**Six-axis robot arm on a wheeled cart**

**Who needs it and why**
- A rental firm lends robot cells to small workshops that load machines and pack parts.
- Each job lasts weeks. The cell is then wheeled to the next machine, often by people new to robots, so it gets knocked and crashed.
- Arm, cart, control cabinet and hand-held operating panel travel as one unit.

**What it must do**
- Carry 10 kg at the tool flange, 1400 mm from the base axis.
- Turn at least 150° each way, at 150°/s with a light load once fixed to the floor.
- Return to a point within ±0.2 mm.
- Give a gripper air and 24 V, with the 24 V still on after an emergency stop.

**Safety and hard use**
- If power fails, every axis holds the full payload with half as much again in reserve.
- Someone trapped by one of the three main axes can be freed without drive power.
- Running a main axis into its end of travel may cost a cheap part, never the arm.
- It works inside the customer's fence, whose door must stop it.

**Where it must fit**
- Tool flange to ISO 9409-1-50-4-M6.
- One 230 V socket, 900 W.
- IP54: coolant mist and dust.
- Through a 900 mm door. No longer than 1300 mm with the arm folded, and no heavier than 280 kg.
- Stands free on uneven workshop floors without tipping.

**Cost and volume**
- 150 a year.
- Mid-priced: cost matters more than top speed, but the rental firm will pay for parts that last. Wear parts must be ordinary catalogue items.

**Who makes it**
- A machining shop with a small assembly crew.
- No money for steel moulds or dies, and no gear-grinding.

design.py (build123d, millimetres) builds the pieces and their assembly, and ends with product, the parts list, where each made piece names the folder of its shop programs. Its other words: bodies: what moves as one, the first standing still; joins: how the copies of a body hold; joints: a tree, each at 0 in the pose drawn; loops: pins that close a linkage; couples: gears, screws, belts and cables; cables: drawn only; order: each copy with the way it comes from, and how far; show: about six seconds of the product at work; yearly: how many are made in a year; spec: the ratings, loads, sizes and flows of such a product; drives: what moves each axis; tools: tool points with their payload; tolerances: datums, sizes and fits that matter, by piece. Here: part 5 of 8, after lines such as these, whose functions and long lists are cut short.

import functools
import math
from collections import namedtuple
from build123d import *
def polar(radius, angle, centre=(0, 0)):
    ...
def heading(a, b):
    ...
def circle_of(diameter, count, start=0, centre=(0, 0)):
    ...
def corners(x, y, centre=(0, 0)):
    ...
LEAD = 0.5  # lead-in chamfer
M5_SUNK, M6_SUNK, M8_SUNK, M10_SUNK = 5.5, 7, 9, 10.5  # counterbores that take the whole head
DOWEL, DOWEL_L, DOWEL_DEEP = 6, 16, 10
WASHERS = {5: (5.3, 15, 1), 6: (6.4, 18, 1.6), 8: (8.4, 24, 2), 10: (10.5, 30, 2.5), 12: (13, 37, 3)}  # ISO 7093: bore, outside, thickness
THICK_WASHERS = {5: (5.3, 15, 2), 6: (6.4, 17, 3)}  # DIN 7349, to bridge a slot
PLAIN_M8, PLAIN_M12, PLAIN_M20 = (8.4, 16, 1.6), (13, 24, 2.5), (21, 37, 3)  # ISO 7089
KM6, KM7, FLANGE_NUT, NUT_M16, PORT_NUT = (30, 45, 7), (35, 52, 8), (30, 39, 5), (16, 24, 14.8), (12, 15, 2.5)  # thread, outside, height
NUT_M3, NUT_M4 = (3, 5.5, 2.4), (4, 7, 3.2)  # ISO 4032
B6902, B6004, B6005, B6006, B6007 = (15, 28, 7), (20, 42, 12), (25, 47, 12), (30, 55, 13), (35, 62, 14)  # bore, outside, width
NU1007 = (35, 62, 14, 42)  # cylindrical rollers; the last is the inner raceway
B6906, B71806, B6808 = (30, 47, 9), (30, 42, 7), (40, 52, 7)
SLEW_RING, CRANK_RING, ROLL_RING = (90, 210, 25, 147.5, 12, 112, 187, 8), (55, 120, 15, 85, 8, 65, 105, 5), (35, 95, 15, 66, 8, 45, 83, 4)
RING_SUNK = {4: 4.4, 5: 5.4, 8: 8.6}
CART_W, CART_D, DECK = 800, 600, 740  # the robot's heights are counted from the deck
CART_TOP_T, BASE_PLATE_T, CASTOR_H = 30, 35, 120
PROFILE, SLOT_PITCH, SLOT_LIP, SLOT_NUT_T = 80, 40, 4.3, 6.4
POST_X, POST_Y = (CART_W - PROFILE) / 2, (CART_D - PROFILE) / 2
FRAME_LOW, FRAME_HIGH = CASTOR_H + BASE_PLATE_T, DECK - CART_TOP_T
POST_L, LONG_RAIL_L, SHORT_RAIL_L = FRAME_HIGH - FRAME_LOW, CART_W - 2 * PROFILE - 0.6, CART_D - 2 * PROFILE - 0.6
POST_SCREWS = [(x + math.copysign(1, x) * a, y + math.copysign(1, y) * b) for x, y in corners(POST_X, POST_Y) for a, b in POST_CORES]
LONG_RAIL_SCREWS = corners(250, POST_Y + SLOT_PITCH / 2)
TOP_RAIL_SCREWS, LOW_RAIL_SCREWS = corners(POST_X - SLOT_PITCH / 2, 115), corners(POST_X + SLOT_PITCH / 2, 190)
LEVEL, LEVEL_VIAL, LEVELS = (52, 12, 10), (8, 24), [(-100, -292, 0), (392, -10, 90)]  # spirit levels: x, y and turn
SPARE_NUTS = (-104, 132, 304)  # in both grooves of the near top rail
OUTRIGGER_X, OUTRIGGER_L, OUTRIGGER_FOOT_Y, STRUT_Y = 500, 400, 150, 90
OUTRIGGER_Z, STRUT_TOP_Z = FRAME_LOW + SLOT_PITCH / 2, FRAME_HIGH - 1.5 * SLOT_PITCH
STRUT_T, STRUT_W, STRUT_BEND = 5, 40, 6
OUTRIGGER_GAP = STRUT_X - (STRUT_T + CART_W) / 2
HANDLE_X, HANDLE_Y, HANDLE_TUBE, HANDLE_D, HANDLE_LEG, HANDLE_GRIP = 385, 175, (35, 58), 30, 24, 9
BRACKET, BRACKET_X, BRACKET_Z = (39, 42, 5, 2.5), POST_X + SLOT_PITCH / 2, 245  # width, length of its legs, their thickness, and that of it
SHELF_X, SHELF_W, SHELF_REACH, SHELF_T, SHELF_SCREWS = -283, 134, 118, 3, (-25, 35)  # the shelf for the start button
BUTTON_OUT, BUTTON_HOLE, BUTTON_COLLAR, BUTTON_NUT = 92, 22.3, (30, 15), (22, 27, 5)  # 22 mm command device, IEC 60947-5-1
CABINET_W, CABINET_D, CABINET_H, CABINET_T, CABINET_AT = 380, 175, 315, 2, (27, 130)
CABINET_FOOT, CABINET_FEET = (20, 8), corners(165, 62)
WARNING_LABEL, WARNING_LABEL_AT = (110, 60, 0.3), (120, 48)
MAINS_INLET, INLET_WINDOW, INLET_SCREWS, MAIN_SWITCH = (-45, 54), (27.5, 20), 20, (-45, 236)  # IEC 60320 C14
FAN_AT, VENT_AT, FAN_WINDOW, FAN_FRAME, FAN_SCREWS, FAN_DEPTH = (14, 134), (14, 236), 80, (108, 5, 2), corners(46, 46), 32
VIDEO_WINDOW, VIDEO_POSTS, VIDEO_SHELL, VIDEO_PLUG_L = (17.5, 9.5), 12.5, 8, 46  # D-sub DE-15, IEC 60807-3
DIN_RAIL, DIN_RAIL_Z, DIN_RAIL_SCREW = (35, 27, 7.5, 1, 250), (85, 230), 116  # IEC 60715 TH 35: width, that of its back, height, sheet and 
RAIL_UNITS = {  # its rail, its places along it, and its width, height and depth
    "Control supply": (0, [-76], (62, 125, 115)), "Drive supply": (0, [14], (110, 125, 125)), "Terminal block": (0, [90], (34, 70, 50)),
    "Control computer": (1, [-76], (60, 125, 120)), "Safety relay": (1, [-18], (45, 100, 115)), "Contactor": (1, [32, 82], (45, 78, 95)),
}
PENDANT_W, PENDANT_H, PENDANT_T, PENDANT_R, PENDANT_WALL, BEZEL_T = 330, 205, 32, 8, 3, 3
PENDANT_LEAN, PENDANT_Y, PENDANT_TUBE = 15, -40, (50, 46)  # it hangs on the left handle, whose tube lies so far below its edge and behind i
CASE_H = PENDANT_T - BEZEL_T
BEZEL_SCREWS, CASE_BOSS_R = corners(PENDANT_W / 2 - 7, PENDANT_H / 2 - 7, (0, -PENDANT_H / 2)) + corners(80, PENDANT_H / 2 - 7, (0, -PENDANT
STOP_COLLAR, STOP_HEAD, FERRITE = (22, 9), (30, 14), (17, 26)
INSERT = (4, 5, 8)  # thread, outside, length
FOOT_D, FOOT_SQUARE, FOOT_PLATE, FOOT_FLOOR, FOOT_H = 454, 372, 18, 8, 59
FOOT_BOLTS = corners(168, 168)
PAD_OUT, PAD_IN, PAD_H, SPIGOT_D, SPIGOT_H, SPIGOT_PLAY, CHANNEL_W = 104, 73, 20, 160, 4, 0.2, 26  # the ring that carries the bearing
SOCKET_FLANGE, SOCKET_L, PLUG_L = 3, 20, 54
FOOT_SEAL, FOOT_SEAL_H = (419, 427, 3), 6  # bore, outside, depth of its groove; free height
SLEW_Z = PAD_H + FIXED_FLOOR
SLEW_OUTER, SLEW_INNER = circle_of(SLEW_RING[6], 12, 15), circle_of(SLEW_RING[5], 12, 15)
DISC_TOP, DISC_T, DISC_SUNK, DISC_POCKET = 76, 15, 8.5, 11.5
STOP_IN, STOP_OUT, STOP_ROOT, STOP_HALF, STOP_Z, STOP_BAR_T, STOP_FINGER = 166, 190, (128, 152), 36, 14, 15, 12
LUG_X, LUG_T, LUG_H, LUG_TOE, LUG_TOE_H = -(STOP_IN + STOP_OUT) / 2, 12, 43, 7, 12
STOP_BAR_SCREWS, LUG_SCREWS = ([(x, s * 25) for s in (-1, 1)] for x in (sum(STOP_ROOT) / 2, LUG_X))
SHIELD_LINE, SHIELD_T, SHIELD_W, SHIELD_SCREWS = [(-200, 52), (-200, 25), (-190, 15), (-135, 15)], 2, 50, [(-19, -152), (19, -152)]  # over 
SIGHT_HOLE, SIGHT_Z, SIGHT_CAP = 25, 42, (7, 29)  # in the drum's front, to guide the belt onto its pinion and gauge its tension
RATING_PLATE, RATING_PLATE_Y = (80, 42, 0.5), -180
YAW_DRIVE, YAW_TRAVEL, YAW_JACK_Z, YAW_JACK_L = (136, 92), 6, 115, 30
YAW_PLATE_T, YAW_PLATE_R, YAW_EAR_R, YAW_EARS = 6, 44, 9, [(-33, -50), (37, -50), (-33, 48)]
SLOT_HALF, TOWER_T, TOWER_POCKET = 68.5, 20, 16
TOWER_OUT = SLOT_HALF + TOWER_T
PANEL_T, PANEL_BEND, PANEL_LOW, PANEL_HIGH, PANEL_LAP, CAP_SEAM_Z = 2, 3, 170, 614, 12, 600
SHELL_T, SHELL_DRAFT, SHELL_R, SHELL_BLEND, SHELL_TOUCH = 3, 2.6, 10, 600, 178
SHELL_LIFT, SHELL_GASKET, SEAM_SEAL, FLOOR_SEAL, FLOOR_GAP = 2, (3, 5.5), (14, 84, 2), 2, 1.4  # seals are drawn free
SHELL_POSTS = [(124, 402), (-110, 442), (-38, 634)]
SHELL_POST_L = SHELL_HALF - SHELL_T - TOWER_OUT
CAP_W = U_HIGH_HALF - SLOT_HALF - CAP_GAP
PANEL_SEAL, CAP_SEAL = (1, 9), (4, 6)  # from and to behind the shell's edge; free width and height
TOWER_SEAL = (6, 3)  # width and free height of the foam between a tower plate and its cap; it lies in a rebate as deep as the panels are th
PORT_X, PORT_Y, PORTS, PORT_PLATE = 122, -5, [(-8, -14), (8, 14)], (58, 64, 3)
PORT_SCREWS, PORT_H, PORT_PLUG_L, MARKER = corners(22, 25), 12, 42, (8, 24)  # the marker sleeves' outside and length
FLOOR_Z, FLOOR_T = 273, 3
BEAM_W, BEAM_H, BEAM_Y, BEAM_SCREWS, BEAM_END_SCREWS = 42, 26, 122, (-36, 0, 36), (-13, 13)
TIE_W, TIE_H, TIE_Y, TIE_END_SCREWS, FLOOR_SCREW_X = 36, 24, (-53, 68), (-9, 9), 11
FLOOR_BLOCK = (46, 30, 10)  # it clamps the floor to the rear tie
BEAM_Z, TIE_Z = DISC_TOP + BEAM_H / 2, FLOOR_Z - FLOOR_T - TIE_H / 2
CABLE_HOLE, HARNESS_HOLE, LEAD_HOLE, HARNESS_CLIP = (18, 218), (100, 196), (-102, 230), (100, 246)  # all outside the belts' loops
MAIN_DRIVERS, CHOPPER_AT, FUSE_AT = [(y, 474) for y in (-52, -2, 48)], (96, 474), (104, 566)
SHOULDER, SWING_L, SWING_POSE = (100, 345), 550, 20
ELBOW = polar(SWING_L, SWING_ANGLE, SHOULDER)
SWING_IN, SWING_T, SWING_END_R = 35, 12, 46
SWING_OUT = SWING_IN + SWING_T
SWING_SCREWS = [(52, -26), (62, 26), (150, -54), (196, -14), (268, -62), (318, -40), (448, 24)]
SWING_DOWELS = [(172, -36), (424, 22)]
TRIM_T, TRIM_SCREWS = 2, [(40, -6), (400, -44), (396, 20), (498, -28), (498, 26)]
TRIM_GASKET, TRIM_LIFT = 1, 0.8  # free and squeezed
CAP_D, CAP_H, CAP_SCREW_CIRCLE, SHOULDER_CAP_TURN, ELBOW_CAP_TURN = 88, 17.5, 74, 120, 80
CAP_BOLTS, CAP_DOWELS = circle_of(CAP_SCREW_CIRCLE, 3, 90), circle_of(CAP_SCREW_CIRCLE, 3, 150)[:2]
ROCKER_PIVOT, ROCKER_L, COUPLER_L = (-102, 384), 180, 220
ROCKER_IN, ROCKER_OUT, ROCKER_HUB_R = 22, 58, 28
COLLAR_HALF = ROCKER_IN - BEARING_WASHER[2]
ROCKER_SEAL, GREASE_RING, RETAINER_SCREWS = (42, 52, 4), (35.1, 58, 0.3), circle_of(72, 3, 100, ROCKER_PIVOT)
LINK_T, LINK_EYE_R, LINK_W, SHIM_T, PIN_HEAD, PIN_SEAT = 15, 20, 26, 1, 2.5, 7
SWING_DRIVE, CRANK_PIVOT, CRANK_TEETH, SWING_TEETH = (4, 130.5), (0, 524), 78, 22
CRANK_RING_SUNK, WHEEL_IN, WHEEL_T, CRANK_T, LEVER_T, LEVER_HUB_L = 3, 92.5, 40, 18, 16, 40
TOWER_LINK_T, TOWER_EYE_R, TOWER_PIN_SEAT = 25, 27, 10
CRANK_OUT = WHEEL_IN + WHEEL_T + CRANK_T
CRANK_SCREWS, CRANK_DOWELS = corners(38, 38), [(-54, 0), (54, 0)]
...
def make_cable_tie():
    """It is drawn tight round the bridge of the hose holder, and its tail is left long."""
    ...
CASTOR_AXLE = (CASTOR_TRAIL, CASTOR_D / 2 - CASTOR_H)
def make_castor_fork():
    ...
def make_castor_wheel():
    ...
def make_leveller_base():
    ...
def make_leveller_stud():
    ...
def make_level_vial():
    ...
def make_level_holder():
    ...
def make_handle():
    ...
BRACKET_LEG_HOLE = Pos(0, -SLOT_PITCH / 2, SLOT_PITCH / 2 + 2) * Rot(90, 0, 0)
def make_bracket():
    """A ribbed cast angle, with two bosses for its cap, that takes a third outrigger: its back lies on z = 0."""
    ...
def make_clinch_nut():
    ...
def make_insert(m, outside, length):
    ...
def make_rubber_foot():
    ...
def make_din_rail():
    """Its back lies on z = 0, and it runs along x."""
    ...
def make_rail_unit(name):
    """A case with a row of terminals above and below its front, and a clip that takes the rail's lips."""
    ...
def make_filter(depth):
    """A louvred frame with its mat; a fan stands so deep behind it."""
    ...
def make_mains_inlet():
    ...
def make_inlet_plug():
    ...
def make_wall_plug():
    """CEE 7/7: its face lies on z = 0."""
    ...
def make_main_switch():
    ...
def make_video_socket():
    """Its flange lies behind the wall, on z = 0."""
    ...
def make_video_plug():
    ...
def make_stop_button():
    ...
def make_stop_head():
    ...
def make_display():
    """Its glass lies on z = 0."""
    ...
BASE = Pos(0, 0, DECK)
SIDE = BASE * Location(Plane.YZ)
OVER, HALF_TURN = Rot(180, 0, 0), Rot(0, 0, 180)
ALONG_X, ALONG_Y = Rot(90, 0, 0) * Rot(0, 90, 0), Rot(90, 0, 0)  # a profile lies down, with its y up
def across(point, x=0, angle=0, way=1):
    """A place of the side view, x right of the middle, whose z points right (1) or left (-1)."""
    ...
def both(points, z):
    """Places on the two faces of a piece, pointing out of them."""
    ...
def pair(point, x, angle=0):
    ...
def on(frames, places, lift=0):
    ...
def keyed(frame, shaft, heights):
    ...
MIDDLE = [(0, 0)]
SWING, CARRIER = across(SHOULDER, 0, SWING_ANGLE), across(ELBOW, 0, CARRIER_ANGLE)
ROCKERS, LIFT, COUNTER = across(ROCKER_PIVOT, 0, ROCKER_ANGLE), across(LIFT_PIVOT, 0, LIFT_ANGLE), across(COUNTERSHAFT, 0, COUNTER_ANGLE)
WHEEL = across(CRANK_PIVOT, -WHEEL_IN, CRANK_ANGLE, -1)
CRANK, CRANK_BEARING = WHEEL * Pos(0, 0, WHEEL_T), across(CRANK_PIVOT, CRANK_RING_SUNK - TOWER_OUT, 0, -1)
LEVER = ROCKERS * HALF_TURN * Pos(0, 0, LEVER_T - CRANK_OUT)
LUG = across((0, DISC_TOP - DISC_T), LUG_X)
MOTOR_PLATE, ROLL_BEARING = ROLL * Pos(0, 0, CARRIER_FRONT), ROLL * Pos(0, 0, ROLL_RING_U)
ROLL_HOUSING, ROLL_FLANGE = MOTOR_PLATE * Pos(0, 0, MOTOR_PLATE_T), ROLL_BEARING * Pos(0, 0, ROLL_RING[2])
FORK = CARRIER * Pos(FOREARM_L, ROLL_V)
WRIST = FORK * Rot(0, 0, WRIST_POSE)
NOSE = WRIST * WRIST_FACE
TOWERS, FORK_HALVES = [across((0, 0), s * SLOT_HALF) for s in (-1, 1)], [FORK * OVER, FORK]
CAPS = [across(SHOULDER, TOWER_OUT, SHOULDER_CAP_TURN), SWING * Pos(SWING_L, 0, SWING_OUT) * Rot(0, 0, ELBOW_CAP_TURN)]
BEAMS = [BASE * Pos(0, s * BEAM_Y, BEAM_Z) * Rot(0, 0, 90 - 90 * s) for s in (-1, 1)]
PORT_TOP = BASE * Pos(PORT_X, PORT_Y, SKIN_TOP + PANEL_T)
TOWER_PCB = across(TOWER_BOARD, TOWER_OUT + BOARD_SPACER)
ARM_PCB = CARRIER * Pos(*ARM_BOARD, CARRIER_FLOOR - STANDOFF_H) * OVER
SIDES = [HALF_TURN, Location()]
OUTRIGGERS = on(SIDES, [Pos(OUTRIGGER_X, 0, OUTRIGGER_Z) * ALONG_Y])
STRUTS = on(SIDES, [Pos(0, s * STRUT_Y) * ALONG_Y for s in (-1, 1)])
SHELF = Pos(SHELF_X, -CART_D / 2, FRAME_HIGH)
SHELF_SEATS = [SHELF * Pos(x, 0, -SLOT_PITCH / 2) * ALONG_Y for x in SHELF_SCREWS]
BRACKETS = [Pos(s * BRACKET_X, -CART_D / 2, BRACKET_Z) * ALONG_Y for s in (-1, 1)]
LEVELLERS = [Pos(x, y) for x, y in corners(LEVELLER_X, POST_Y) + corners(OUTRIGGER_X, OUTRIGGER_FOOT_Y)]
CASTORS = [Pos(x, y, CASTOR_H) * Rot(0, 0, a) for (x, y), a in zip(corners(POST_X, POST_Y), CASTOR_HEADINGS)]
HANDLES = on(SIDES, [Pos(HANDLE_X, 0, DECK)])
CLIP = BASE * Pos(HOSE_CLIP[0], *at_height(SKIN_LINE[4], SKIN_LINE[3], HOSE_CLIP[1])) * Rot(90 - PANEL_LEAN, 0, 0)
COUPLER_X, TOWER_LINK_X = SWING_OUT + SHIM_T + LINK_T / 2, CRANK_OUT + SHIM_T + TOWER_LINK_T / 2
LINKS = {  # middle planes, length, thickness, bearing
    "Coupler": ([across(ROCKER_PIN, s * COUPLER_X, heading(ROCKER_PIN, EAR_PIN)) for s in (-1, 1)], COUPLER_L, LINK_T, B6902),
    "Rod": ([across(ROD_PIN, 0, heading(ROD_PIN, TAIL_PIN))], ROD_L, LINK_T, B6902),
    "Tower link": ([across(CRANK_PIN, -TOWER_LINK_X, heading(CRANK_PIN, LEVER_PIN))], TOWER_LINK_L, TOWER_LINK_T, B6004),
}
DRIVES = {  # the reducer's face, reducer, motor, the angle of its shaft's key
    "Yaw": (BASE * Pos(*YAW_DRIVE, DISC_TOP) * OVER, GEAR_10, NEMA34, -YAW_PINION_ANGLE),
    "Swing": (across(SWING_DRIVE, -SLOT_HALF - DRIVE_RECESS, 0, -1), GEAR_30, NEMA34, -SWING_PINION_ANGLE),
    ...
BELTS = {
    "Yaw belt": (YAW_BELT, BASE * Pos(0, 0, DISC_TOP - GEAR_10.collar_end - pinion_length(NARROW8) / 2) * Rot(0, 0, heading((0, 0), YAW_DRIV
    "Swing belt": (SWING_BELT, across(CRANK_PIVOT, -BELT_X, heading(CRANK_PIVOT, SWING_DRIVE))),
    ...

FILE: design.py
BEARINGS = {  # each with z pointing the way it comes from
    "Tower bearing": (B6007, pair(SHOULDER, BEARING_IN) + pair(ROCKER_PIVOT, BEARING_IN)[1:]),
    "Roller bearing": (NU1007, pair(ROCKER_PIVOT, BEARING_IN)[:1]),
    "Countershaft bearing": (B6006, pair(COUNTERSHAFT, COUNTER_BEARING_IN)),
    "Lift bearing": (B6005, pair(LIFT_PIVOT, LIFT_BEARING_IN)),
    "Elbow bearing": (B6906, pair(ELBOW, SWING_OUT - B6906[2])),
    "Pitch bearing": (B6808, on(FORK, both(MIDDLE, FORK_OUT - B6808[2]))),
    "Flange bearing": (B71806, on(NOSE, mouths(MIDDLE, NOSE_BEARINGS[0] + B71806[2], -1) + mouths(MIDDLE, NOSE_BEARINGS[1]))),
    **{f"{name} bearing": (bearing, on(frames, both([(0, 0), (length, 0)], thickness / 2 - bearing[2]))) for name, (frames, length, thickness, bearing) in LINKS.items()},
}
ROLLER_RINGS = {
    "Slewing ring": (SLEW_RING, BASE * Pos(0, 0, SLEW_Z) * Rot(0, 0, 15), 0),
    "Crank ring": (CRANK_RING, CRANK_BEARING, -CRANK_ANGLE),
    "Roll ring": (ROLL_RING, ROLL_BEARING * Rot(0, 0, 22.5), 0),
}
COUPLER_PINS = pair(ROCKER_PIN, COUPLER_X + LINK_T / 2) + pair(EAR_PIN, COUPLER_X + LINK_T / 2)
TOWER_PINS = [across(point, -TOWER_LINK_X - TOWER_LINK_T / 2, 0, -1) for point in (CRANK_PIN, LEVER_PIN)]
ROD_PIN_ENDS = [across(ROD_PIN, FORK_GAP + CHEEK_T), across(TAIL_PIN, CARRIER_HALF - PIN_HEAD)]
END_WASHERS = [across(ROCKER_PIVOT, LEVER_T - CRANK_OUT - LEVER_HUB_L, 0, -1), across(ROCKER_PIVOT, TOWER_OUT)]
COUNTER_WASHERS = [across(COUNTERSHAFT, -TOWER_OUT, 0, -1), across(COUNTERSHAFT, PINION_X + PINION_L)]
SHELL_POST_FEET = on(SIDE, both(SHELL_POSTS, TOWER_OUT))
PORT_SEATS = on(PORT_TOP, mouths(PORTS, PORT_PLATE[2]))
TOOL_SEAT, ARM_HATCH = CARRIER * Pos(*TOOL_SOCKET, CARRIER_HALF), CARRIER * Pos(0, 0, -CARRIER_HALF - HATCH_LIFT)
BELT_CAMS = [across(cam_bolt(SWING_DRIVE, CRANK_PIVOT), -SLOT_HALF, heading(SWING_DRIVE, CRANK_PIVOT)), across(cam_bolt(LIFT_DRIVE, COUNTERSHAFT), SLOT_HALF, heading(COUNTERSHAFT, LIFT_DRIVE), -1)]
OUTRIGGER_SEATS = on(SIDES, [Pos(CART_W / 2, s * STRUT_Y, OUTRIGGER_Z) * ALONG_X for s in (-1, 1)])
STRUT_SEATS = [Pos(0, 0, STRUT_TOP_Z - OUTRIGGER_Z) * at for at in OUTRIGGER_SEATS]
LOW_SEATS = mouths(LONG_RAIL_SCREWS, FRAME_LOW, -1) + [at * Rot(0, 0, 90) for at in mouths(LOW_RAIL_SCREWS, FRAME_LOW, -1)]
TOP_SEATS = mouths(LONG_RAIL_SCREWS, FRAME_HIGH) + [at * Rot(0, 0, 90) for at in mouths(TOP_RAIL_SCREWS, FRAME_HIGH)]
SPARE_SEATS = [Pos(x, -CART_D / 2, FRAME_HIGH - k * SLOT_PITCH / 2) * ALONG_Y for x in SPARE_NUTS for k in (1, 3)]
LEVEL_SEATS = [Pos(x, y, DECK) * Rot(0, 0, turn) for x, y, turn in LEVELS]
SHAFT_ENDS = [across(SHOULDER, SHOULDER_END), across(ELBOW, SWING_OUT + SHAFT_STUB)]
HARNESS_HOLDER, FUSE = across(HARNESS_CLIP, -TOWER_OUT, 0, -1), across(FUSE_AT, TOWER_OUT, 90)
CABINET = Pos(*CABINET_AT, FRAME_LOW + CABINET_FOOT[1])
DIN_RAILS = [CABINET * Pos(0, CABINET_D / 2 - CABINET_T, z) * ALONG_Y for z in DIN_RAIL_Z]

HOLDER = Pos(-HANDLE_X - HANDLE_TUBE[0], PENDANT_Y, DECK + HANDLE_TUBE[1]) * ALONG_Y * Rot(0, 0, -PENDANT_LEAN)
PENDANT = HOLDER * Pos(-PENDANT_TUBE[1], PENDANT_TUBE[0]) * Rot(0, -90, 0)
VIDEO_SEATS, CONTROL_SOCKETS = [CABINET * VIDEO_SEAT, PENDANT * PENDANT_VIDEO], on(CABINET, CONTROL_SEATS) + [PENDANT * PENDANT_PORT]
INLET_HOLES = on(CABINET, ROBOT_SOCKET_HOLES + flanking(INLET_SEAT, INLET_SCREWS))
WALL_PLUG = Pos(186, -6, FRAME_LOW + 18.5) * Rot(0, 0, 60) * Rot(-90, 0, 0)
FERRITE_AT = mouth((-412, PENDANT_Y - 4, 915), (3, -1, -5))


def behind(places, wall):
    """Places on the inside of a wall, for nuts."""
    return [at * Pos(0, 0, -wall) * OVER for at in places]


PLACES = {
    # cart
    "Base plate": [Pos(0, 0, CASTOR_H)],
    "Low rail": [Pos(0, s * POST_Y, FRAME_LOW + PROFILE / 2) * ALONG_X for s in (-1, 1)],
    "Top rail": [Pos(0, s * POST_Y, FRAME_HIGH - PROFILE / 2) * ALONG_X for s in (-1, 1)],
    "Side rail": [Pos(s * POST_X, 0, z) * ALONG_Y for z in (FRAME_LOW + PROFILE / 2, FRAME_HIGH - PROFILE / 2) for s in (-1, 1)],
    "Post": [Pos(x, y, FRAME_LOW + POST_L / 2) * Rot(0, 0, 90 * (x * y < 0)) for x, y in corners(POST_X, POST_Y)],
    "Cart top": [BASE],
    "Outrigger": OUTRIGGERS,
    "Outrigger spacer": OUTRIGGER_SEATS,
    "Strut": STRUTS,
    "Low slot nut": lifted(LOW_SEATS + OUTRIGGER_SEATS, -SLOT_LIP),
    "Top slot nut": lifted(TOP_SEATS + STRUT_SEATS + SHELF_SEATS[::-1], -SLOT_LIP),
    "Post slot nut": on(BRACKETS, [Rot(0, 0, 90)], -SLOT_LIP),
    "Spare slot nut": lifted(SPARE_SEATS, -SLOT_LIP),
    "Level holder": LEVEL_SEATS, "Level vial": LEVEL_SEATS,
    "Angle bracket": BRACKETS,
    "Bracket slot nut": on(BRACKETS, [BRACKET_LEG_HOLE * Pos(0, 0, 1.2) * Rot(0, 0, 90) * OVER]),
    "Button shelf": [SHELF],
    "Start button": [SHELF * BUTTON_SEAT],
    "Start button cap": [SHELF * BUTTON_SEAT * Pos(0, 0, BUTTON_COLLAR[1])],
    "Start button nut": [SHELF * BUTTON_SEAT * Pos(0, 0, -SHELF_T) * OVER],
    "Castor fork": CASTORS,
    "Castor wheel": on(CASTORS, [Pos(CASTOR_AXLE[0], 0, CASTOR_AXLE[1]) * ALONG_Y]),
    "Levelling foot base": LEVELLERS,
    "Levelling foot stud": LEVELLERS,
    "Levelling nut": on(LEVELLERS[:4], mouths(MIDDLE, CASTOR_H, -1)) + on(LEVELLERS[4:], mouths(MIDDLE, OUTRIGGER_Z - SLOT_PITCH / 2, -1) + mouths(MIDDLE, OUTRIGGER_Z + SLOT_PITCH / 2)),
    "Handle": HANDLES,
    "Handle cap": on(HANDLES, [Pos(HANDLE_TUBE[0], 0, HANDLE_TUBE[1]) * ALONG_Y * at for at in both(MIDDLE, HANDLE_Y + HANDLE_LEG / 2)]),
    # control cabinet
    "Cabinet tray": [CABINET], "Cabinet cover": [CABINET],
    "Clinch nut": behind(on(CABINET, COVER_HOLES), 2 * CABINET_T),
    "Cover screw": on(CABINET, COVER_HOLES), "DIN rail screw": on(CABINET, DIN_RAIL_HOLES), "Filter screw": on(CABINET, FAN_HOLES, FAN_FRAME[2]),
    "Cabinet foot": on(CABINET, mouths(CABINET_FEET, 0)),
    "Warning label": [CABINET * Pos(WARNING_LABEL_AT[0], -CABINET_D / 2, WARNING_LABEL_AT[1]) * ALONG_Y],
    "DIN rail": DIN_RAILS,
    "DIN rail nut": behind(on(CABINET, DIN_RAIL_HOLES), CABINET_T + DIN_RAIL[3]),
    **{name: [DIN_RAILS[rail] * Pos(x, 0) for x in along] for name, (rail, along, _) in RAIL_UNITS.items()},
    "Filter fan": on(CABINET, FAN_SEATS[:1]), "Exit filter": on(CABINET, FAN_SEATS[1:]),
    "Filter nut": behind(on(CABINET, FAN_HOLES), CABINET_T),
    "Mains inlet": [CABINET * INLET_SEAT],
    "Inlet plug": [CABINET * INLET_SEAT * Pos(0, 0, SOCKET_FLANGE)],
    "Wall plug": [WALL_PLUG],
    "Main switch": [CABINET * SWITCH_SEAT],
    "Main switch nut": behind([CABINET * SWITCH_SEAT], CABINET_T),
    "Robot socket": [CABINET * ROBOT_SEAT],
    "Robot plug": [CABINET * ROBOT_SEAT * Pos(0, 0, SOCKET_L)],
    "Inlet nut": behind(INLET_HOLES, CABINET_T),
    "Control socket": CONTROL_SOCKETS,
    "Control socket nut": behind(CONTROL_SOCKETS[:3], CABINET_T) + behind(CONTROL_SOCKETS[3:], PENDANT_WALL),
    "Control plug": lifted(CONTROL_SOCKETS[:2] + CONTROL_SOCKETS[3:], PORT_H),
    "Video socket": [at * Pos(0, 0, -wall) for at, wall in zip(VIDEO_SEATS, (CABINET_T, PENDANT_WALL))],
    "Video post": [post for at in VIDEO_SEATS for post in flanking(at, VIDEO_POSTS)],
    "Video plug": lifted(VIDEO_SEATS, BOARD_SPACER),
    "Ferrite": [FERRITE_AT],
    # teach pendant
    "Pendant case": [PENDANT],
    "Pendant bezel": [PENDANT * Pos(0, 0, CASE_H)],
    "Display": [PENDANT * Pos(0, -PENDANT_H / 2, CASE_H)],
    "Pendant insert": on(PENDANT, mouths(BEZEL_SCREWS, CASE_H)),
    "Pendant holder": [HOLDER],
    "Holder block": [HOLDER], "Holder jaw": [HOLDER],
    "Emergency stop": [PENDANT * STOP_SEAT],
    "Emergency stop head": [PENDANT * STOP_SEAT * Pos(0, 0, STOP_COLLAR[1])],
    "Enabling switch": [PENDANT * ENABLING_SEAT],
    "Pendant switch nut": behind(on(PENDANT, [STOP_SEAT, ENABLING_SEAT]), PENDANT_WALL),
    # foot and turret
    "Foot": [BASE],
    "Foot washer": on(BASE, mouths(FOOT_BOLTS, FOOT_PLATE - SPOT_FACE[1])),
    "Sight cap": [BASE * FOOT_SIGHT],
    "Cable shield": [BASE],
    "Shield standoff": on(BASE, mouths(SHIELD_SCREWS, FOOT_FLOOR)),
    "Foot socket": [BASE * FOOT_SOCKET],
    "Foot plug": [BASE * FOOT_SOCKET * Pos(0, 0, SOCKET_L)],
    "Foot seal": [BASE * Pos(0, 0, FOOT_H - FOOT_SEAL[2])],
    "Fixed pulley": [BASE * Pos(0, 0, PAD_H)],
    "Stop bar": [BASE * Pos(0, 0, STOP_Z)],
    "Stop lug": [LUG],
    "Lug pad": on(LUG, [mouth((s * LUG_TOE / 2, LUG_TOE_H / 2 - LUG_H, 0), (s, 0, 0)) for s in (-1, 1)]),
    "Slewing hub": [BASE * Pos(0, 0, SLEW_Z + SLEW_RING[2])],
    "Turret disc": [BASE * Pos(0, 0, DISC_TOP)],
    "Rating plate": [BASE * Pos(0, RATING_PLATE_Y, DISC_TOP)],
    "Yaw plate": [BASE * Pos(0, 0, DISC_TOP)],
    "Yaw plate washer": on(BASE, mouths(YAW_BOLTS, DISC_TOP)),
    "Belt cam": BELT_CAMS,
    "Base beam": BEAMS,
    "Beam dowel": on(SIDE, both(TOWER_DOWELS, SLOT_HALF), -DOWEL_DEEP),
    "Cross tie": [BASE * Pos(0, y, TIE_Z) for y in TIE_Y],
    "Left tower plate": TOWERS[:1],
    "Right tower plate": TOWERS[1:],
    "Slot floor": [BASE],
    "Floor block": [BASE * Pos(0, TIE_Y[0], FLOOR_Z)],
    "Floor seal": [BASE * Pos(s * (FLOOR_HALF + FLOOR_SEAL / 2), 0) for s in (-1, 1)],
    "Main driver": [across(point, TOWER_OUT, 90) for point in MAIN_DRIVERS],
    "Chopper": [across(CHOPPER_AT, TOWER_OUT, 90)],
    "Fuse holder": [FUSE],
    "Harness clip": [HARNESS_HOLDER],
    "Brake board": [TOWER_PCB, ARM_PCB],
    "Board standoff": on(TOWER_PCB, mouths(BOARD_HOLES, -BOARD_SPACER)),
    "Shell post": SHELL_POST_FEET,
    "Shell washer": lifted(SHELL_POST_FEET, SHELL_POST_L + SHELL_T),
    "Rear panel": [BASE], "Front panel": [BASE], "Left tower cap": [BASE], "Right tower cap": [BASE], "Left shell": [BASE], "Right shell": [BASE],
    "Rear panel seal": [BASE], "Front panel seal": [BASE],
    "Shell gasket": on(SIDES, [BASE * Pos(0, 0, DISC_TOP)]),
    "Seam seal": on(SIDES, [BASE * Pos(0, shell_inside(0), DISC_TOP + BEAM_H + SEAM_SEAL[1] / 2) * ALONG_Y]),
    "Cap seal": [BASE * Pos(s * (SLOT_HALF + CAP_W + CAP_SEAL[0] / 2), 0) for s in (-1, 1)],
    "Tower seal": [BASE * Pos(s * (TOWER_OUT - TOWER_SEAL[0] / 2), 0) for s in (-1, 1)],
    "Port plate": [PORT_TOP],
    "Port": PORT_SEATS,
    "Port nut": on(PORT_TOP, mouths(PORTS, 0, -1)),
    "Port plug": lifted(PORT_SEATS, PORT_H),
    "Encoder lead marker": lifted(PORT_SEATS[:1], PORT_H + PORT_PLUG_L),
    "Tool lead marker": lifted(PORT_SEATS[1:], PORT_H + PORT_PLUG_L),
    "Hose clip": [CLIP],
    "Cable tie": [CLIP],
    "Release button": on(BASE, RELEASE_HOLES),
    "Release button nut": on(BASE, [at * Pos(0, 0, -SHELL_T) * OVER for at in RELEASE_HOLES]),
    # axis 2
    "Crank wheel": [WHEEL],
    "Stop pin": [WHEEL * Pos(STOP_PIN_R, 0, STOP_PIN_DEEP) * OVER],
    "Stop buffer": [across(polar(STOP_PIN_R, angle, CRANK_PIVOT), STOP_BUFFER[1] - TOWER_OUT, 0, -1) for angle in STOP_ANGLES],
    "Crank dowel": on(CRANK, mouths(CRANK_DOWELS, -DOWEL_DEEP)),
    "Crank": [CRANK],
    "Tower pin": TOWER_PINS,
    "Lever": [LEVER],
    "Lever spacer": [across(ROCKER_PIVOT, -TOWER_OUT - GREASE_RING[2], 0, -1)],
    "Grease ring": [across(ROCKER_PIVOT, -TOWER_OUT, 0, -1)],
    "Rocker shaft": [ROCKERS],
    "Lever key": keyed(ROCKERS * HALF_TURN, B6007[0], [LEVER_KEY]),
    "Rocker key": keyed(ROCKERS, B6007[0], ROCKER_KEYS),
    "Rocker": [ROCKERS * OVER, ROCKERS],
    "Rocker washer": pair(ROCKER_PIVOT, COLLAR_HALF),
    "Rocker buffer": pair(ROCKER_PIVOT, LIFT_HUB_HALF),
    "Rocker spacer": pair(ROCKER_PIVOT, ROCKER_OUT),
    "Rocker seal": [across(ROCKER_PIVOT, -SLOT_HALF - ROCKER_SEAL[2])],
    "Retainer washer": on(SIDE, mouths(RETAINER_SCREWS, TOWER_OUT)),
    "End washer": END_WASHERS,
    "Coupler pin": COUPLER_PINS,
    "Coupler shim": lifted(COUPLER_PINS, -LINK_T - SHIM_T),
    "Tower link side shim": lifted(TOWER_PINS, -TOWER_LINK_T - SHIM_T),
    "Shoulder shaft": [SWING],
    "Shoulder key": keyed(SWING, B6007[0], SHOULDER_KEY[:1]),
    "Shoulder bush": [across(SHOULDER, -SHOULDER_END, 0, -1)],
    "Shoulder spacer": pair(SHOULDER, SWING_OUT),
    "Shoulder shim": pair(SHOULDER, BEARING_IN - SHIM_T),
    "Shoulder nut": pair(SHOULDER, TOWER_OUT),
    "Swing core": [SWING],
    "Elbow damper": on(SWING, DAMPER_SEATS),
    "Swing dowel": on(SWING, both(SWING_DOWELS, SWING_IN), -DOWEL_DEEP),
    "Left swing plate": [SWING * Pos(0, 0, -SWING_IN)],
    "Right swing plate": [SWING * Pos(0, 0, SWING_IN)],
    "Trim gasket": [SWING * Pos(0, 0, -SWING_OUT)],
    "Trim": [SWING * Pos(0, 0, -SWING_OUT - TRIM_LIFT)],
    "Encoder cap": CAPS,
    "Cap dowel": on(CAPS, mouths(CAP_DOWELS, -DOWEL_DEEP)),
    "Joint encoder": lifted(CAPS, CAP_H - CAP_T),
    "Magnet holder": SHAFT_ENDS,
    "Encoder magnet": lifted(SHAFT_ENDS, -MAGNET[1]),
    # axis 3
    "Countershaft": [COUNTER],
    "Countershaft key": keyed(COUNTER, B6006[0], COUNTER_KEYS),
    "Countershaft pinion": [COUNTER * Pos(0, 0, -PINION_L / 2)],
    "Countershaft spacer": pair(COUNTERSHAFT, PINION_L / 2 + SHIM_T),
    "Countershaft shim": pair(COUNTERSHAFT, PINION_L / 2),
    "Pulley spacer": [COUNTER * Pos(0, 0, TOWER_OUT)],
    "Countershaft pulley": [COUNTER * Pos(0, 0, PINION_X)],
    "Countershaft washer": COUNTER_WASHERS,
    "Lift axle": [across(LIFT_PIVOT, 0, AXLE_ANGLE)],
    "Axle washer": [across(AXLE_BOLT, TOWER_OUT)],
    "Lift wheel": [LIFT],
    "Wheel spacer": [LIFT * Pos(0, 0, -LIFT_BEARING_IN)],
    "Axle sleeve": pair(LIFT_PIVOT, LIFT_HUB_HALF + LIFT_PILOT),
    "Axle collar": [across(LIFT_PIVOT, -SLEEVE_OUT, 0, -1)],
    "Left lift plate": [LIFT * Pos(0, 0, -LIFT_HUB_HALF)],
    "Right lift plate": [LIFT * Pos(0, 0, LIFT_HUB_HALF)],
    "Lift fork": [LIFT],
    "Crank hood": [across(LIFT_PIVOT)],
    "Guard band": [SIDE],
    "Guard cheek": [SIDE * Pos(0, 0, z) for z in (-GUARD_HALF, GUARD_HALF - GUARD_T)],
    "Guard post": on(SIDE, both(GUARD_POSTS, GUARD_HALF)),
    "Fork pin": [across(ROD_PIN, -FORK_GAP - CHEEK_T, 0, -1)],
    "Tail pin": [across(TAIL_PIN, PIN_HEAD - CARRIER_HALF, 0, -1)],
    "Rod shim": pair(ROD_PIN, LINK_T / 2) + pair(TAIL_PIN, LINK_T / 2),
    "Tail spacer": pair(TAIL_PIN, FORK_GAP),
    "Tail washer": pair(TAIL_PIN, FORK_GAP + TAIL_SPACER_L),
    "Pin washer": ROD_PIN_ENDS,
    "Elbow axle": [CARRIER * Rot(0, 0, 90)],
    "Elbow bush": [across(ELBOW, -SWING_OUT - PIN_HEAD, 0, -1)],
    "Elbow spacer": pair(ELBOW, CARRIER_HALF),
    "Elbow nut": [across(ELBOW, SWING_OUT)],
    "Left carrier half": [CARRIER], "Right carrier half": [CARRIER],
    "Carrier dowel": on(CARRIER, mouths(CARRIER_DOWELS, -DOWEL_DEEP)),
    "Arm hatch": [ARM_HATCH],
    "Hatch gasket": [CARRIER * Pos(0, 0, -CARRIER_HALF)],
    "Wrist driver": on(CARRIER, mouths(WRIST_DRIVERS, -CARRIER_FLOOR)),
    "Tool socket": [TOOL_SEAT],
    "Tool socket nut": [TOOL_SEAT * Pos(0, 0, -CARRIER_WALL) * OVER],
    "Cap grommet": on(CAPS, [CAP_PORT * Pos(0, 0, -1)]),
    "Grommet": on(CARRIER, mouths([TOOL_PORT], CARRIER_HALF)),
    "Hose grommet": on(CARRIER, mouths(HOSE_PORTS, CARRIER_HALF)),
    # wrist
    "Motor plate": [MOTOR_PLATE],
    "Plate dowel": on(MOTOR_PLATE, mouths(PLATE_DOWELS, -DOWEL_DEEP)),
    "Roll housing": [ROLL_HOUSING],
    "Roll dowel": on(ROLL_HOUSING, mouths(ROLL_DOWELS, DOWEL_DEEP, -1)),
    "Roll plug": on(ROLL_HOUSING, mouths(ROLL_DRIVE_SCREWS[::2], ROLL_ROOM + 5)),
    "Roll cap": on(ROLL_HOUSING, mouths([ROLL_CAP_AT], ROLL_ROOM + 5)),
    "Roll pulley": [ROLL_BEARING],
    "Roll seal": [ROLL_FLANGE * Pos(0, 0, 1)],
    "Roll flange": [ROLL_FLANGE],
    "Forearm half": FORK_HALVES,
    "Forearm dowel": on(FORK, mouths(FOREARM_DOWELS, -DOWEL_L / 2)),
    "Wrist cover": lifted(FORK_HALVES, FORK_OUT),
    "Cover gasket": lifted(FORK_HALVES, FORK_OUT),
    "Zero plug": on(FORK_HALVES, mouths([PITCH_ZERO], FORK_OUT)),
    "Pitch pulley": [WRIST * OVER * Pos(0, 0, WRIST_HALF)],
    "Trunnion": [WRIST * Pos(0, 0, WRIST_HALF)],
    "Trunnion shim": [WRIST * Pos(0, 0, FORK_OUT)],
    "Trunnion bush": [WRIST * Pos(0, 0, WRIST_HALF + TRUNNION_L)],
    "Wrist body": [WRIST], "Wrist lid": [WRIST], "Lid seal": [WRIST], "Wrist nose": [NOSE],
    "Flange seal": [NOSE * Pos(0, 0, NOSE_L - FLANGE_SEAL[2])],
    "Tool flange": [NOSE],
    "Flange spacer": [NOSE * Pos(0, 0, NOSE_BEARINGS[0] + B71806[2])],
    "Flange nut": on(NOSE, mouths(MIDDLE, NOSE_BEARINGS[0], -1)),
    "Locking bush": [NOSE * Pos(0, 0, LOCKING_BUSH_Z)],

    "Flange cap": [NOSE * Pos(0, 0, FLANGE_TOP - 11)],
    **{name: [at] for name, (_, at) in BELTS.items()},
    **{f"{name} {ring} ring": places for name, (_, places) in BEARINGS.items() for ring in ("inner", "outer")},
    **{f"{name} {part}": [at * Rot(0, 0, turn * (part == "inner"))] for name, (_, at, turn) in ROLLER_RINGS.items() for part in ("inner", "outer")},
    **{name: frames for name, (frames, *_) in LINKS.items()},
    **{f"{name} bearing shim": on(frames, mouths([(0, 0), (length, 0)], -SHIM_T / 2)) for name, (frames, length, *_) in LINKS.items()},
}

SHARED = {  # small parts that serve in several places: their copies are counted through these places in turn
    "Slot nut": [name for name in PLACES if name.endswith(" slot nut")],
    "Dowel": [name for name in PLACES if name.endswith(" dowel")],
    "Standoff": ["Shield standoff", "Board standoff", "Video post"],
    "Socket nut": ["Port nut", "Tool socket nut", "Control socket nut"],
    "Large switch nut": ["Start button nut", "Main switch nut"],
    "Small switch nut": ["Release button nut", "Pendant switch nut"],
    "Cabinet screw": ["Cover screw", "DIN rail screw", "Filter screw"],
    "Cabinet nut": ["DIN rail nut", "Filter nut"],
    "Tower link shim": ["Tower link side shim", "Tower link bearing shim"],
}
PLACES |= {piece: [at for use in uses for at in PLACES[use]] for piece, uses in SHARED.items()}

CAP, BUTTON, SUNK, SET, HEX = "ISO4762", "ISO7380", "ISO10642", "ISO4026", "ISO4017"
SCREWS = {  # standard, thread, length, places; all but those that bear on ABS go in with thread lock
    "Post foot screw": (SUNK, 12, 55, mouths(POST_SCREWS, CASTOR_H, -1)),
    "Post head screw": (SUNK, 12, 55, mouths(POST_SCREWS, DECK)),
    "Low rail screw": (SUNK, 8, 45, lifted(LOW_SEATS, BASE_PLATE_T)),
    "Top rail screw": (SUNK, 8, 40, lifted(TOP_SEATS, CART_TOP_T)),
    "Outrigger screw": (CAP, 8, 130, lifted(OUTRIGGER_SEATS, OUTRIGGER_GAP + STRUT_T + SLOT_PITCH)),
    "Strut screw": (BUTTON, 8, 16, lifted(STRUT_SEATS, STRUT_T)),
    "Bracket screw": (BUTTON, 8, 16, lifted(BRACKETS, BRACKET[2]) + behind(on(BRACKETS, [BRACKET_LEG_HOLE]), BRACKET[2])),
    "Cabinet screw": (BUTTON, 4, 8, PLACES["Cabinet screw"]),
    "Inlet screw": (BUTTON, 3, 8, lifted(INLET_HOLES, SOCKET_FLANGE)),
    "Bezel screw": (BUTTON, 4, 10, on(PENDANT, mouths(BEZEL_SCREWS, PENDANT_T))),
    "Holder screw": (SUNK, 4, 16, on(HOLDER, HOLDER_HOLES + JAW_HOLES)),
    "Shelf screw": (BUTTON, 8, 14, lifted(SHELF_SEATS, SHELF_T)),
    "Handle screw": (CAP, 8, 25, mouths(corners(HANDLE_X, HANDLE_Y), DECK + HANDLE_GRIP)),
    "Foot bolt": (CAP, 12, 40, lifted(PLACES["Foot washer"], PLAIN_M12[2])),
    "Shield screw": (BUTTON, 3, 6, on(BASE, SHIELD_HOLES)),
    "Stop bar screw": (CAP, 10, 16, on(BASE, mouths(STOP_BAR_SCREWS, STOP_Z + STOP_BAR_T - M10_SUNK))),
    "Stop lug screw": (CAP, 10, 25, on(BASE, mouths(LUG_SCREWS, DISC_TOP - DISC_T - LUG_T, -1))),
    "Socket screw": (BUTTON, 3, 8, on(BASE, FOOT_SOCKET_TAPS, SOCKET_FLANGE)),
    "Slewing ring screw": (CAP, 8, 40, on(BASE, mouths(SLEW_OUTER, SLEW_Z + SLEW_RING[2] - RING_SUNK[8]))),
    "Disc screw": (CAP, 8, 30, on(BASE, mouths(SLEW_INNER, DISC_TOP - DISC_SUNK))),
    "Beam screw": (CAP, 8, 30, on(BASE, mouths(BEAM_BOLTS, DISC_TOP + BEAM_H - M8_SUNK))),
    "Tower screw": (CAP, 8, 25, on(SIDE, both(TOWER_BOLTS, TOWER_OUT - M8_SUNK))),
    "Yaw plate screw": (HEX, 8, 16, lifted(PLACES["Yaw plate washer"], PLAIN_M8[2])),
    "Yaw jack screw": (SET, 8, YAW_JACK_L, [across(YAW_JACK, YAW_DRIVE[0] - GEAR_10.diameter / 2 - YAW_JACK_L, 0, -1)]),
    "Belt cam screw": (CAP, 8, 35, on(BELT_CAMS, mouths(MIDDLE, -TOWER_T, -1))),
    "Tie screw": (CAP, 6, 25, on(SIDE, both(TIE_BOLTS, TOWER_OUT - M6_SUNK))),
    "Floor screw": (BUTTON, 5, 12, on(BASE, mouths(FLOOR_SCREWS[2:], FLOOR_Z))),
    "Floor block screw": (CAP, 5, 16, on(BASE, mouths(FLOOR_SCREWS[:2], FLOOR_Z + FLOOR_BLOCK[2] - M5_SUNK))),
    "Main driver screw": (CAP, 4, 10, on(SIDE, mouths(DRIVER_SCREWS, TOWER_OUT + DRIVER_FOOT))),
    "Fuse holder screw": (CAP, 3, 8, on(SIDE, mouths(FUSE_SCREWS, TOWER_OUT + DRIVER_FOOT))),
    "Tower board screw": (BUTTON, 3, 6, on(TOWER_PCB, mouths(BOARD_HOLES, BOARD[2]))),
    "Panel screw": (BUTTON, 4, 8, on(BASE, panel_screws(-1) + panel_screws(1))),
    "Tower cap screw": (BUTTON, 4, 8, on(BASE, cap_screws(-1) + cap_screws(1))),
    "Port plate screw": (BUTTON, 3, 5, on(PORT_TOP, mouths(PORT_SCREWS, -PANEL_T, -1))),
    "Shell screw": (BUTTON, 6, 12, lifted(SHELL_POST_FEET, SHELL_POST_L + SHELL_T + WASHERS[6][2])),
    "Shell seam screw": (BUTTON, 4, 12, on(BASE, [shell_screw(s, end, SHELL_T) for s in (-1, 1) for end in (-1, 1)])),
    "Crank ring screw": (CAP, 5, 20, on(CRANK_BEARING, mouths(circle_of(CRANK_RING[6], 8), CRANK_RING[2] - RING_SUNK[5]))),
    "Crank wheel screw": (CAP, 5, 25, on(WHEEL, mouths(circle_of(CRANK_RING[5], 8), WHEEL_BOSS + WHEEL_SCREW_GRIP))),
    "Crank screw": (CAP, 8, 25, on(CRANK, mouths(CRANK_SCREWS, CRANK_T - M8_SUNK))),
    "Tower pin screw": (SUNK, 8, 20, [across(CRANK_PIN, CRANK_T - CRANK_OUT), across(LEVER_PIN, LEVER_T - CRANK_OUT)]),
    "Rocker shaft screw": (CAP, 12, 25, lifted(END_WASHERS, END_WASHER_T)),
    "Retainer screw": (BUTTON, 5, 10, lifted(PLACES["Retainer washer"], WASHERS[5][2])),
    "Lever clamp screw": (CAP, 10, 35, on(LEVER, LEVER_CLAMPS)),
    "Coupler pin screw": (SUNK, 6, 16, on(COUPLER_PINS, mouths(MIDDLE, -LINK_T - SHIM_T - SWING_T, -1))),
    "Swing screw": (SUNK, 6, 25, on(SWING, both(SWING_SCREWS, SWING_OUT))),
    "Trim screw": (BUTTON, 4, 10, on(SWING, mouths(TRIM_SCREWS, -SWING_OUT - TRIM_LIFT - TRIM_T, -1))),
    "Encoder cap screw": (CAP, 4, 16, on(CAPS, mouths(CAP_BOLTS, CAP_GRIP))),
    "Encoder screw": (SUNK, 3, 6, on(CAPS, mouths(ENCODER_SCREWS, CAP_H))),
    "Countershaft screw": (HEX, 12, 20, lifted(COUNTER_WASHERS, WASHERS[12][2])),
    "Guard screw": (CAP, 6, 25, on(SIDE, both(GUARD_POSTS, TOWER_OUT - M6_SUNK))),
    "Hood screw": (SUNK, 4, 16, on(LIFT, both(HOOD_SCREWS, HOOD_HALF))),
    "Damper screw": (CAP, 6, 16, on(SWING, DAMPER_SEATS, DAMPER_BASE)),
    "Lift axle screw": (CAP, 12, 180, lifted(PLACES["Axle washer"], PLAIN_M12[2])),
    "Lift plate screw": (SUNK, 6, 20, on(LIFT, both(LIFT_SCREWS, LIFT_HUB_HALF + LIFT_PLATE_T))),
    "Lift fork screw": (SUNK, 8, 20, on(LIFT, both(FORK_SCREWS, LIFT_HUB_HALF + LIFT_PLATE_T))),
    "Rod pin screw": (BUTTON, 6, 12, lifted(ROD_PIN_ENDS, WASHERS[6][2])),
    "Carrier screw": (CAP, 5, 20, on(CARRIER, mouths(CARRIER_SCREWS, CARRIER_GRIP))),
    "Hatch screw": (BUTTON, 3, 8, on(ARM_HATCH, mouths(HATCH_SCREWS, -HATCH_T, -1))),
    "Wrist driver screw": (CAP, 3, 8, on(CARRIER, mouths(WRIST_DRIVER_SCREWS, DRIVER_FOOT - CARRIER_FLOOR))),
    "Arm board screw": (BUTTON, 3, 6, on(ARM_PCB, mouths(BOARD_HOLES, BOARD[2]))),
    "Motor plate screw": (SUNK, 6, 25, on(MOTOR_PLATE, mouths(PLATE_SCREWS, MOTOR_PLATE_T))),
    "Roll housing screw": (CAP, 5, 25, on(MOTOR_PLATE, mouths(ROLL_SCREWS, 0, -1))),
    "Roll ring screw": (CAP, 4, 16, on(ROLL_FLANGE, mouths(circle_of(ROLL_RING[6], 8, 22.5), -RING_SUNK[4]))),
    "Roll pulley screw": (CAP, 4, 20, on(ROLL_BEARING, mouths(ROLL_BOLTS, -RING_GRIP, -1))),
    "Roll flange screw": (CAP, 4, 20, on(ROLL_FLANGE, mouths(ROLL_BOLTS, RING_GRIP))),
    "Spigot screw": (SUNK, 6, 25, on(FORK_HALVES, mouths(SPIGOT_SCREWS, FORK_OUT))),
    "Forearm screw": (CAP, 5, 50, on(FORK_HALVES, mouths([FOREARM_SCREW], FORK_OUT - M5_SUNK))),
    "Pitch jack screw": (SET, 5, PITCH_JACK_L, on(FORK_HALVES, [PITCH_JACK], FORK_DEPTH + PITCH_DRIVE + GEAR_PITCH.diameter / 2 + PITCH_JACK_L)),
    "Wrist cover screw": (CAP, 4, 16, on(FORK_HALVES, mouths(COVER_SCREWS, FORK_OUT + COVER_GRIP))),
    "Trunnion screw": (CAP, 4, 20, on(WRIST, both(TRUNNION_SCREWS, WRIST_HALF + TRUNNION_SEAT))),
    "Wrist lid screw": (BUTTON, 3, 10, on(WRIST, LID_TAPS, FOAM_GAP + COVER_T)),
    "Wrist nose screw": (CAP, 4, 10, on(NOSE, mouths(NOSE_BOLTS, NOSE_BASE / 2))),
}
MOUNTS = {"Yaw": (SUNK, 16, YAW_PLATE_T, 4), "Swing": (CAP, 20, DRIVE_GRIP, 4), "Lift": (CAP, 20, DRIVE_GRIP, 4),  # screw, its length, what it clamps, and how many
          "Roll": (CAP, 16, MOTOR_PLATE_T - M5_SUNK, len(ROLL_DRIVE_SCREWS)), "Pitch": (CAP, 16, FORK_OUT - FORK_IN - M5_SUNK, 4), "Flange": (SUNK, 12, WRIST_FRONT_T - 2.5, 4)}
for name, (face, gear, motor, angle) in DRIVES.items():
    back, shaft, (standard, length, grip, count) = face * motor_face(gear), face * Rot(0, 0, angle), MOUNTS[name]
    PLACES |= {f"{name} {part}": [back] for part in ("stator", "rotor", "brake", "motor encoder", "reducer sun")}
    PLACES |= {f"{name} reducer housing": [face], f"{name} reducer output": [shaft]}
    SCREWS[f"{name} motor screw"] = (CAP, motor.screw, motor.screw_length, on(back, mouths(motor_holes(motor), -motor.flange, -1)))
    heads = on(face, mouths(circle_of(gear.circle, 4, gear.first_screw)[:count], grip))
    if standard == CAP:
        PLACES[f"{name} reducer washer"], heads = heads, lifted(heads, THICK_WASHERS[gear.screw][2])
    SCREWS[f"{name} reducer screw"] = (standard, gear.screw, length, heads)
    if name != "Flange":
        PLACES |= {f"{name} pinion": lifted([shaft], gear.collar_end), f"{name} pinion washer": lifted([shaft], gear.shaft_end + LEAD)}
        SCREWS[f"{name} pinion screw"] = (BUTTON, gear.end_screw, 2 * gear.end_screw, lifted([shaft], gear.shaft_end + LEAD + WASHERS[gear.end_screw][2]))
PLACES |= {name: places for name, (*_, places) in SCREWS.items()}


def placed(name, piece=None):
    """The copies of a piece, or of one of the screws."""
    piece = piece or make_screw(*SCREWS[name][:3])
    return [at * piece for at in PLACES[name]]


if __name__ == "__main__":
    assembly = Compound(children=[
        *placed("Base plate", make_base_plate()),  # Base plate
        *placed("Low rail", make_low_rail()),  # Low rail
        *placed("Top rail", make_rail(LONG_RAIL_L)),  # Top rail
        *placed("Side rail", make_rail(SHORT_RAIL_L)),  # Side rail
        *placed("Post", make_post()),  # Post
        *placed("Cart top", make_cart_top()),  # Cart top
        *placed("Outrigger", make_outrigger()),  # Outrigger
        *placed("Outrigger spacer", make_spacer("outrigger")),  # Outrigger spacer
        *placed("Strut", make_strut()),  # Strut
        *placed("Slot nut", make_slot_nut()),  # Slot nut
        *placed("Level holder", make_level_holder()),  # Level holder
        *placed("Level vial", make_level_vial()),  # Level vial
        *placed("Angle bracket", make_bracket()),  # Angle bracket
        *placed("Button shelf", make_button_shelf()),  # Button shelf
        *placed("Start button", make_start_button()),  # Start button
        *placed("Start button cap", make_ring(0, BUTTON_COLLAR[0] - 5, 4)),  # Start button cap
        *placed("Large switch nut", make_nut(*BUTTON_NUT)),  # Large switch nut
        *placed("Castor fork", make_castor_fork()),  # Castor fork
        *placed("Castor wheel", make_castor_wheel()),  # Castor wheel
        *placed("Levelling foot base", make_leveller_base()),  # Levelling foot base
        *placed("Levelling foot stud", make_leveller_stud()),  # Levelling foot stud
        *placed("Levelling nut", make_nut(*NUT_M16)),  # Levelling nut
        *placed("Handle", make_handle()),  # Handle
        *placed("Handle cap", make_ring(0, HANDLE_D - 8, 1.5)),  # Handle cap
        *placed("Cabinet tray", make_cabinet_tray()),  # Cabinet tray
        *placed("Cabinet cover", make_cabinet_cover()),  # Cabinet cover
        *placed("Clinch nut", make_clinch_nut()),  # Clinch nut
        *placed("Cabinet foot", make_rubber_foot()),  # Cabinet foot
        *placed("Warning label", make_pad(*WARNING_LABEL)),  # Warning label
        *placed("DIN rail", make_din_rail()),  # DIN rail
        *placed("Cabinet nut", make_nut(*NUT_M4)),  # Cabinet nut
        *placed("Control supply", make_rail_unit("Control supply")),  # Control supply
        *placed("Drive supply", make_rail_unit("Drive supply")),  # Drive supply
        *placed("Terminal block", make_rail_unit("Terminal block")),  # Terminal block
        *placed("Control computer", make_rail_unit("Control computer")),  # Control computer
        *placed("Safety relay", make_rail_unit("Safety relay")),  # Safety relay
        *placed("Contactor", make_rail_unit("Contactor")),  # Contactor
        *placed("Filter fan", make_filter(FAN_DEPTH)),  # Filter fan
        *placed("Exit filter", make_filter(2 * CABINET_T)),  # Exit filter
        *placed("Mains inlet", make_mains_inlet()),  # Mains inlet
        *placed("Inlet plug", make_inlet_plug()),  # Inlet plug
        *placed("Wall plug", make_wall_plug()),  # Wall plug
        *placed("Main switch", make_main_switch()),  # Main switch
        *placed("Robot socket", make_foot_socket()),  # Robot socket
        *placed("Robot plug", make_foot_plug()),  # Robot plug
        *placed("Inlet nut", make_nut(*NUT_M3)),  # Inlet nut
        *placed("Control socket", make_port()),  # Control socket
        *placed("Control plug", make_port_plug()),  # Control plug
        *placed("Video socket", make_video_socket()),  # Video socket
        *placed("Video plug", make_video_plug()),  # Video plug
        *placed("Ferrite", make_ring(VIDEO_LEAD_D, *FERRITE)),  # Ferrite
        *placed("Pendant case", make_pendant_case()),  # Pendant case
        *placed("Pendant bezel", make_pendant_bezel()),  # Pendant bezel
        *placed("Display", make_display()),  # Display
        *placed("Pendant insert", make_insert(*INSERT)),  # Pendant insert
        *placed("Pendant holder", make_pendant_holder()),  # Pendant holder
        *placed("Holder block", make_holder_block()),  # Holder block
        *placed("Holder jaw", make_holder_jaw()),  # Holder jaw
        *placed("Emergency stop", make_stop_button()),  # Emergency stop
        *placed("Emergency stop head", make_stop_head()),  # Emergency stop head
        *placed("Enabling switch", make_release_button()),  # Enabling switch
        *placed("Foot", make_foot()),  # Foot
        *placed("Foot washer", make_ring(*PLAIN_M12)),  # Foot washer
        *placed("Sight cap", make_hole_plug(SIGHT_HOLE, *SIGHT_CAP)),  # Sight cap
        *placed("Cable shield", make_cable_shield()),  # Cable shield
        *placed("Standoff", make_standoff(3, BOARD_SPACER)),  # Standoff
        *placed("Foot socket", make_foot_socket()),  # Foot socket
        *placed("Foot plug", make_foot_plug()),  # Foot plug
        *placed("Foot seal", make_foot_seal()),  # Foot seal
        *placed("Fixed pulley", make_fixed_pulley()),  # Fixed pulley
        *placed("Stop bar", make_stop_bar()),  # Stop bar
        *placed("Stop lug", make_stop_lug()),  # Stop lug
        *placed("Lug pad", make_pad(*LUG_PAD)),  # Lug pad
        *placed("Slewing hub", make_slewing_hub()),  # Slewing hub
        *placed("Turret disc", make_turret_disc()),  # Turret disc

        *placed("Rating plate", make_pad(*RATING_PLATE)),  # Rating plate
        *placed("Yaw plate", make_yaw_plate()),  # Yaw plate
        *placed("Yaw plate washer", make_ring(*PLAIN_M8)),  # Yaw plate washer
        *placed("Belt cam", make_belt_cam()),  # Belt cam
        *placed("Base beam", make_base_beam()),  # Base beam
        *placed("Dowel", make_dowel()),  # Dowel
        *placed("Cross tie", make_cross_tie()),  # Cross tie
        *placed("Left tower plate", make_tower_plate(-1)),  # Left tower plate
        *placed("Right tower plate", make_tower_plate(1)),  # Right tower plate
        *placed("Slot floor", make_slot_floor()),  # Slot floor
        *placed("Floor block", make_floor_block()),  # Floor block
        *placed("Floor seal", make_floor_seal()),  # Floor seal
        *placed("Main driver", make_driver(MAIN_DRIVER, 4)),  # Main driver
        *placed("Chopper", make_driver(CHOPPER, 4)),  # Chopper
        *placed("Fuse holder", make_fuse_holder()),  # Fuse holder
        *placed("Harness clip", make_hose_clip()),  # Harness clip
        *placed("Brake board", make_brake_board()),  # Brake board
        *placed("Shell post", make_shell_post()),  # Shell post
        *placed("Shell washer", make_ring(*WASHERS[6])),  # Shell washer
        *placed("Rear panel", make_panel(-1)),  # Rear panel
        *placed("Front panel", make_panel(1)),  # Front panel
        *placed("Left tower cap", make_tower_cap(-1)),  # Left tower cap
        *placed("Right tower cap", make_tower_cap(1)),  # Right tower cap
        *placed("Left shell", make_left_shell()),  # Left shell
        *placed("Right shell", make_right_shell()),  # Right shell
        *placed("Rear panel seal", make_panel_seal(-1)),  # Rear panel seal
        *placed("Front panel seal", make_panel_seal(1)),  # Front panel seal
        *placed("Shell gasket", make_shell_gasket()),  # Shell gasket
        *placed("Seam seal", make_pad(*SEAM_SEAL)),  # Seam seal
        *placed("Cap seal", make_cap_seal()),  # Cap seal
        *placed("Tower seal", make_tower_seal()),  # Tower seal
        *placed("Port plate", make_port_plate()),  # Port plate
        *placed("Port", make_port()),  # Port
        *placed("Socket nut", make_nut(*PORT_NUT)),  # Socket nut
        *placed("Port plug", make_port_plug()),  # Port plug
        *placed("Encoder lead marker", make_ring(ENCODER_LEAD_D, *MARKER)),  # Encoder lead marker
        *placed("Tool lead marker", make_ring(TOOL_LEAD_D, *MARKER)),  # Tool lead marker
        *placed("Hose clip", make_hose_clip()),  # Hose clip
        *placed("Cable tie", make_cable_tie()),  # Cable tie
        *placed("Release button", make_release_button()),  # Release button
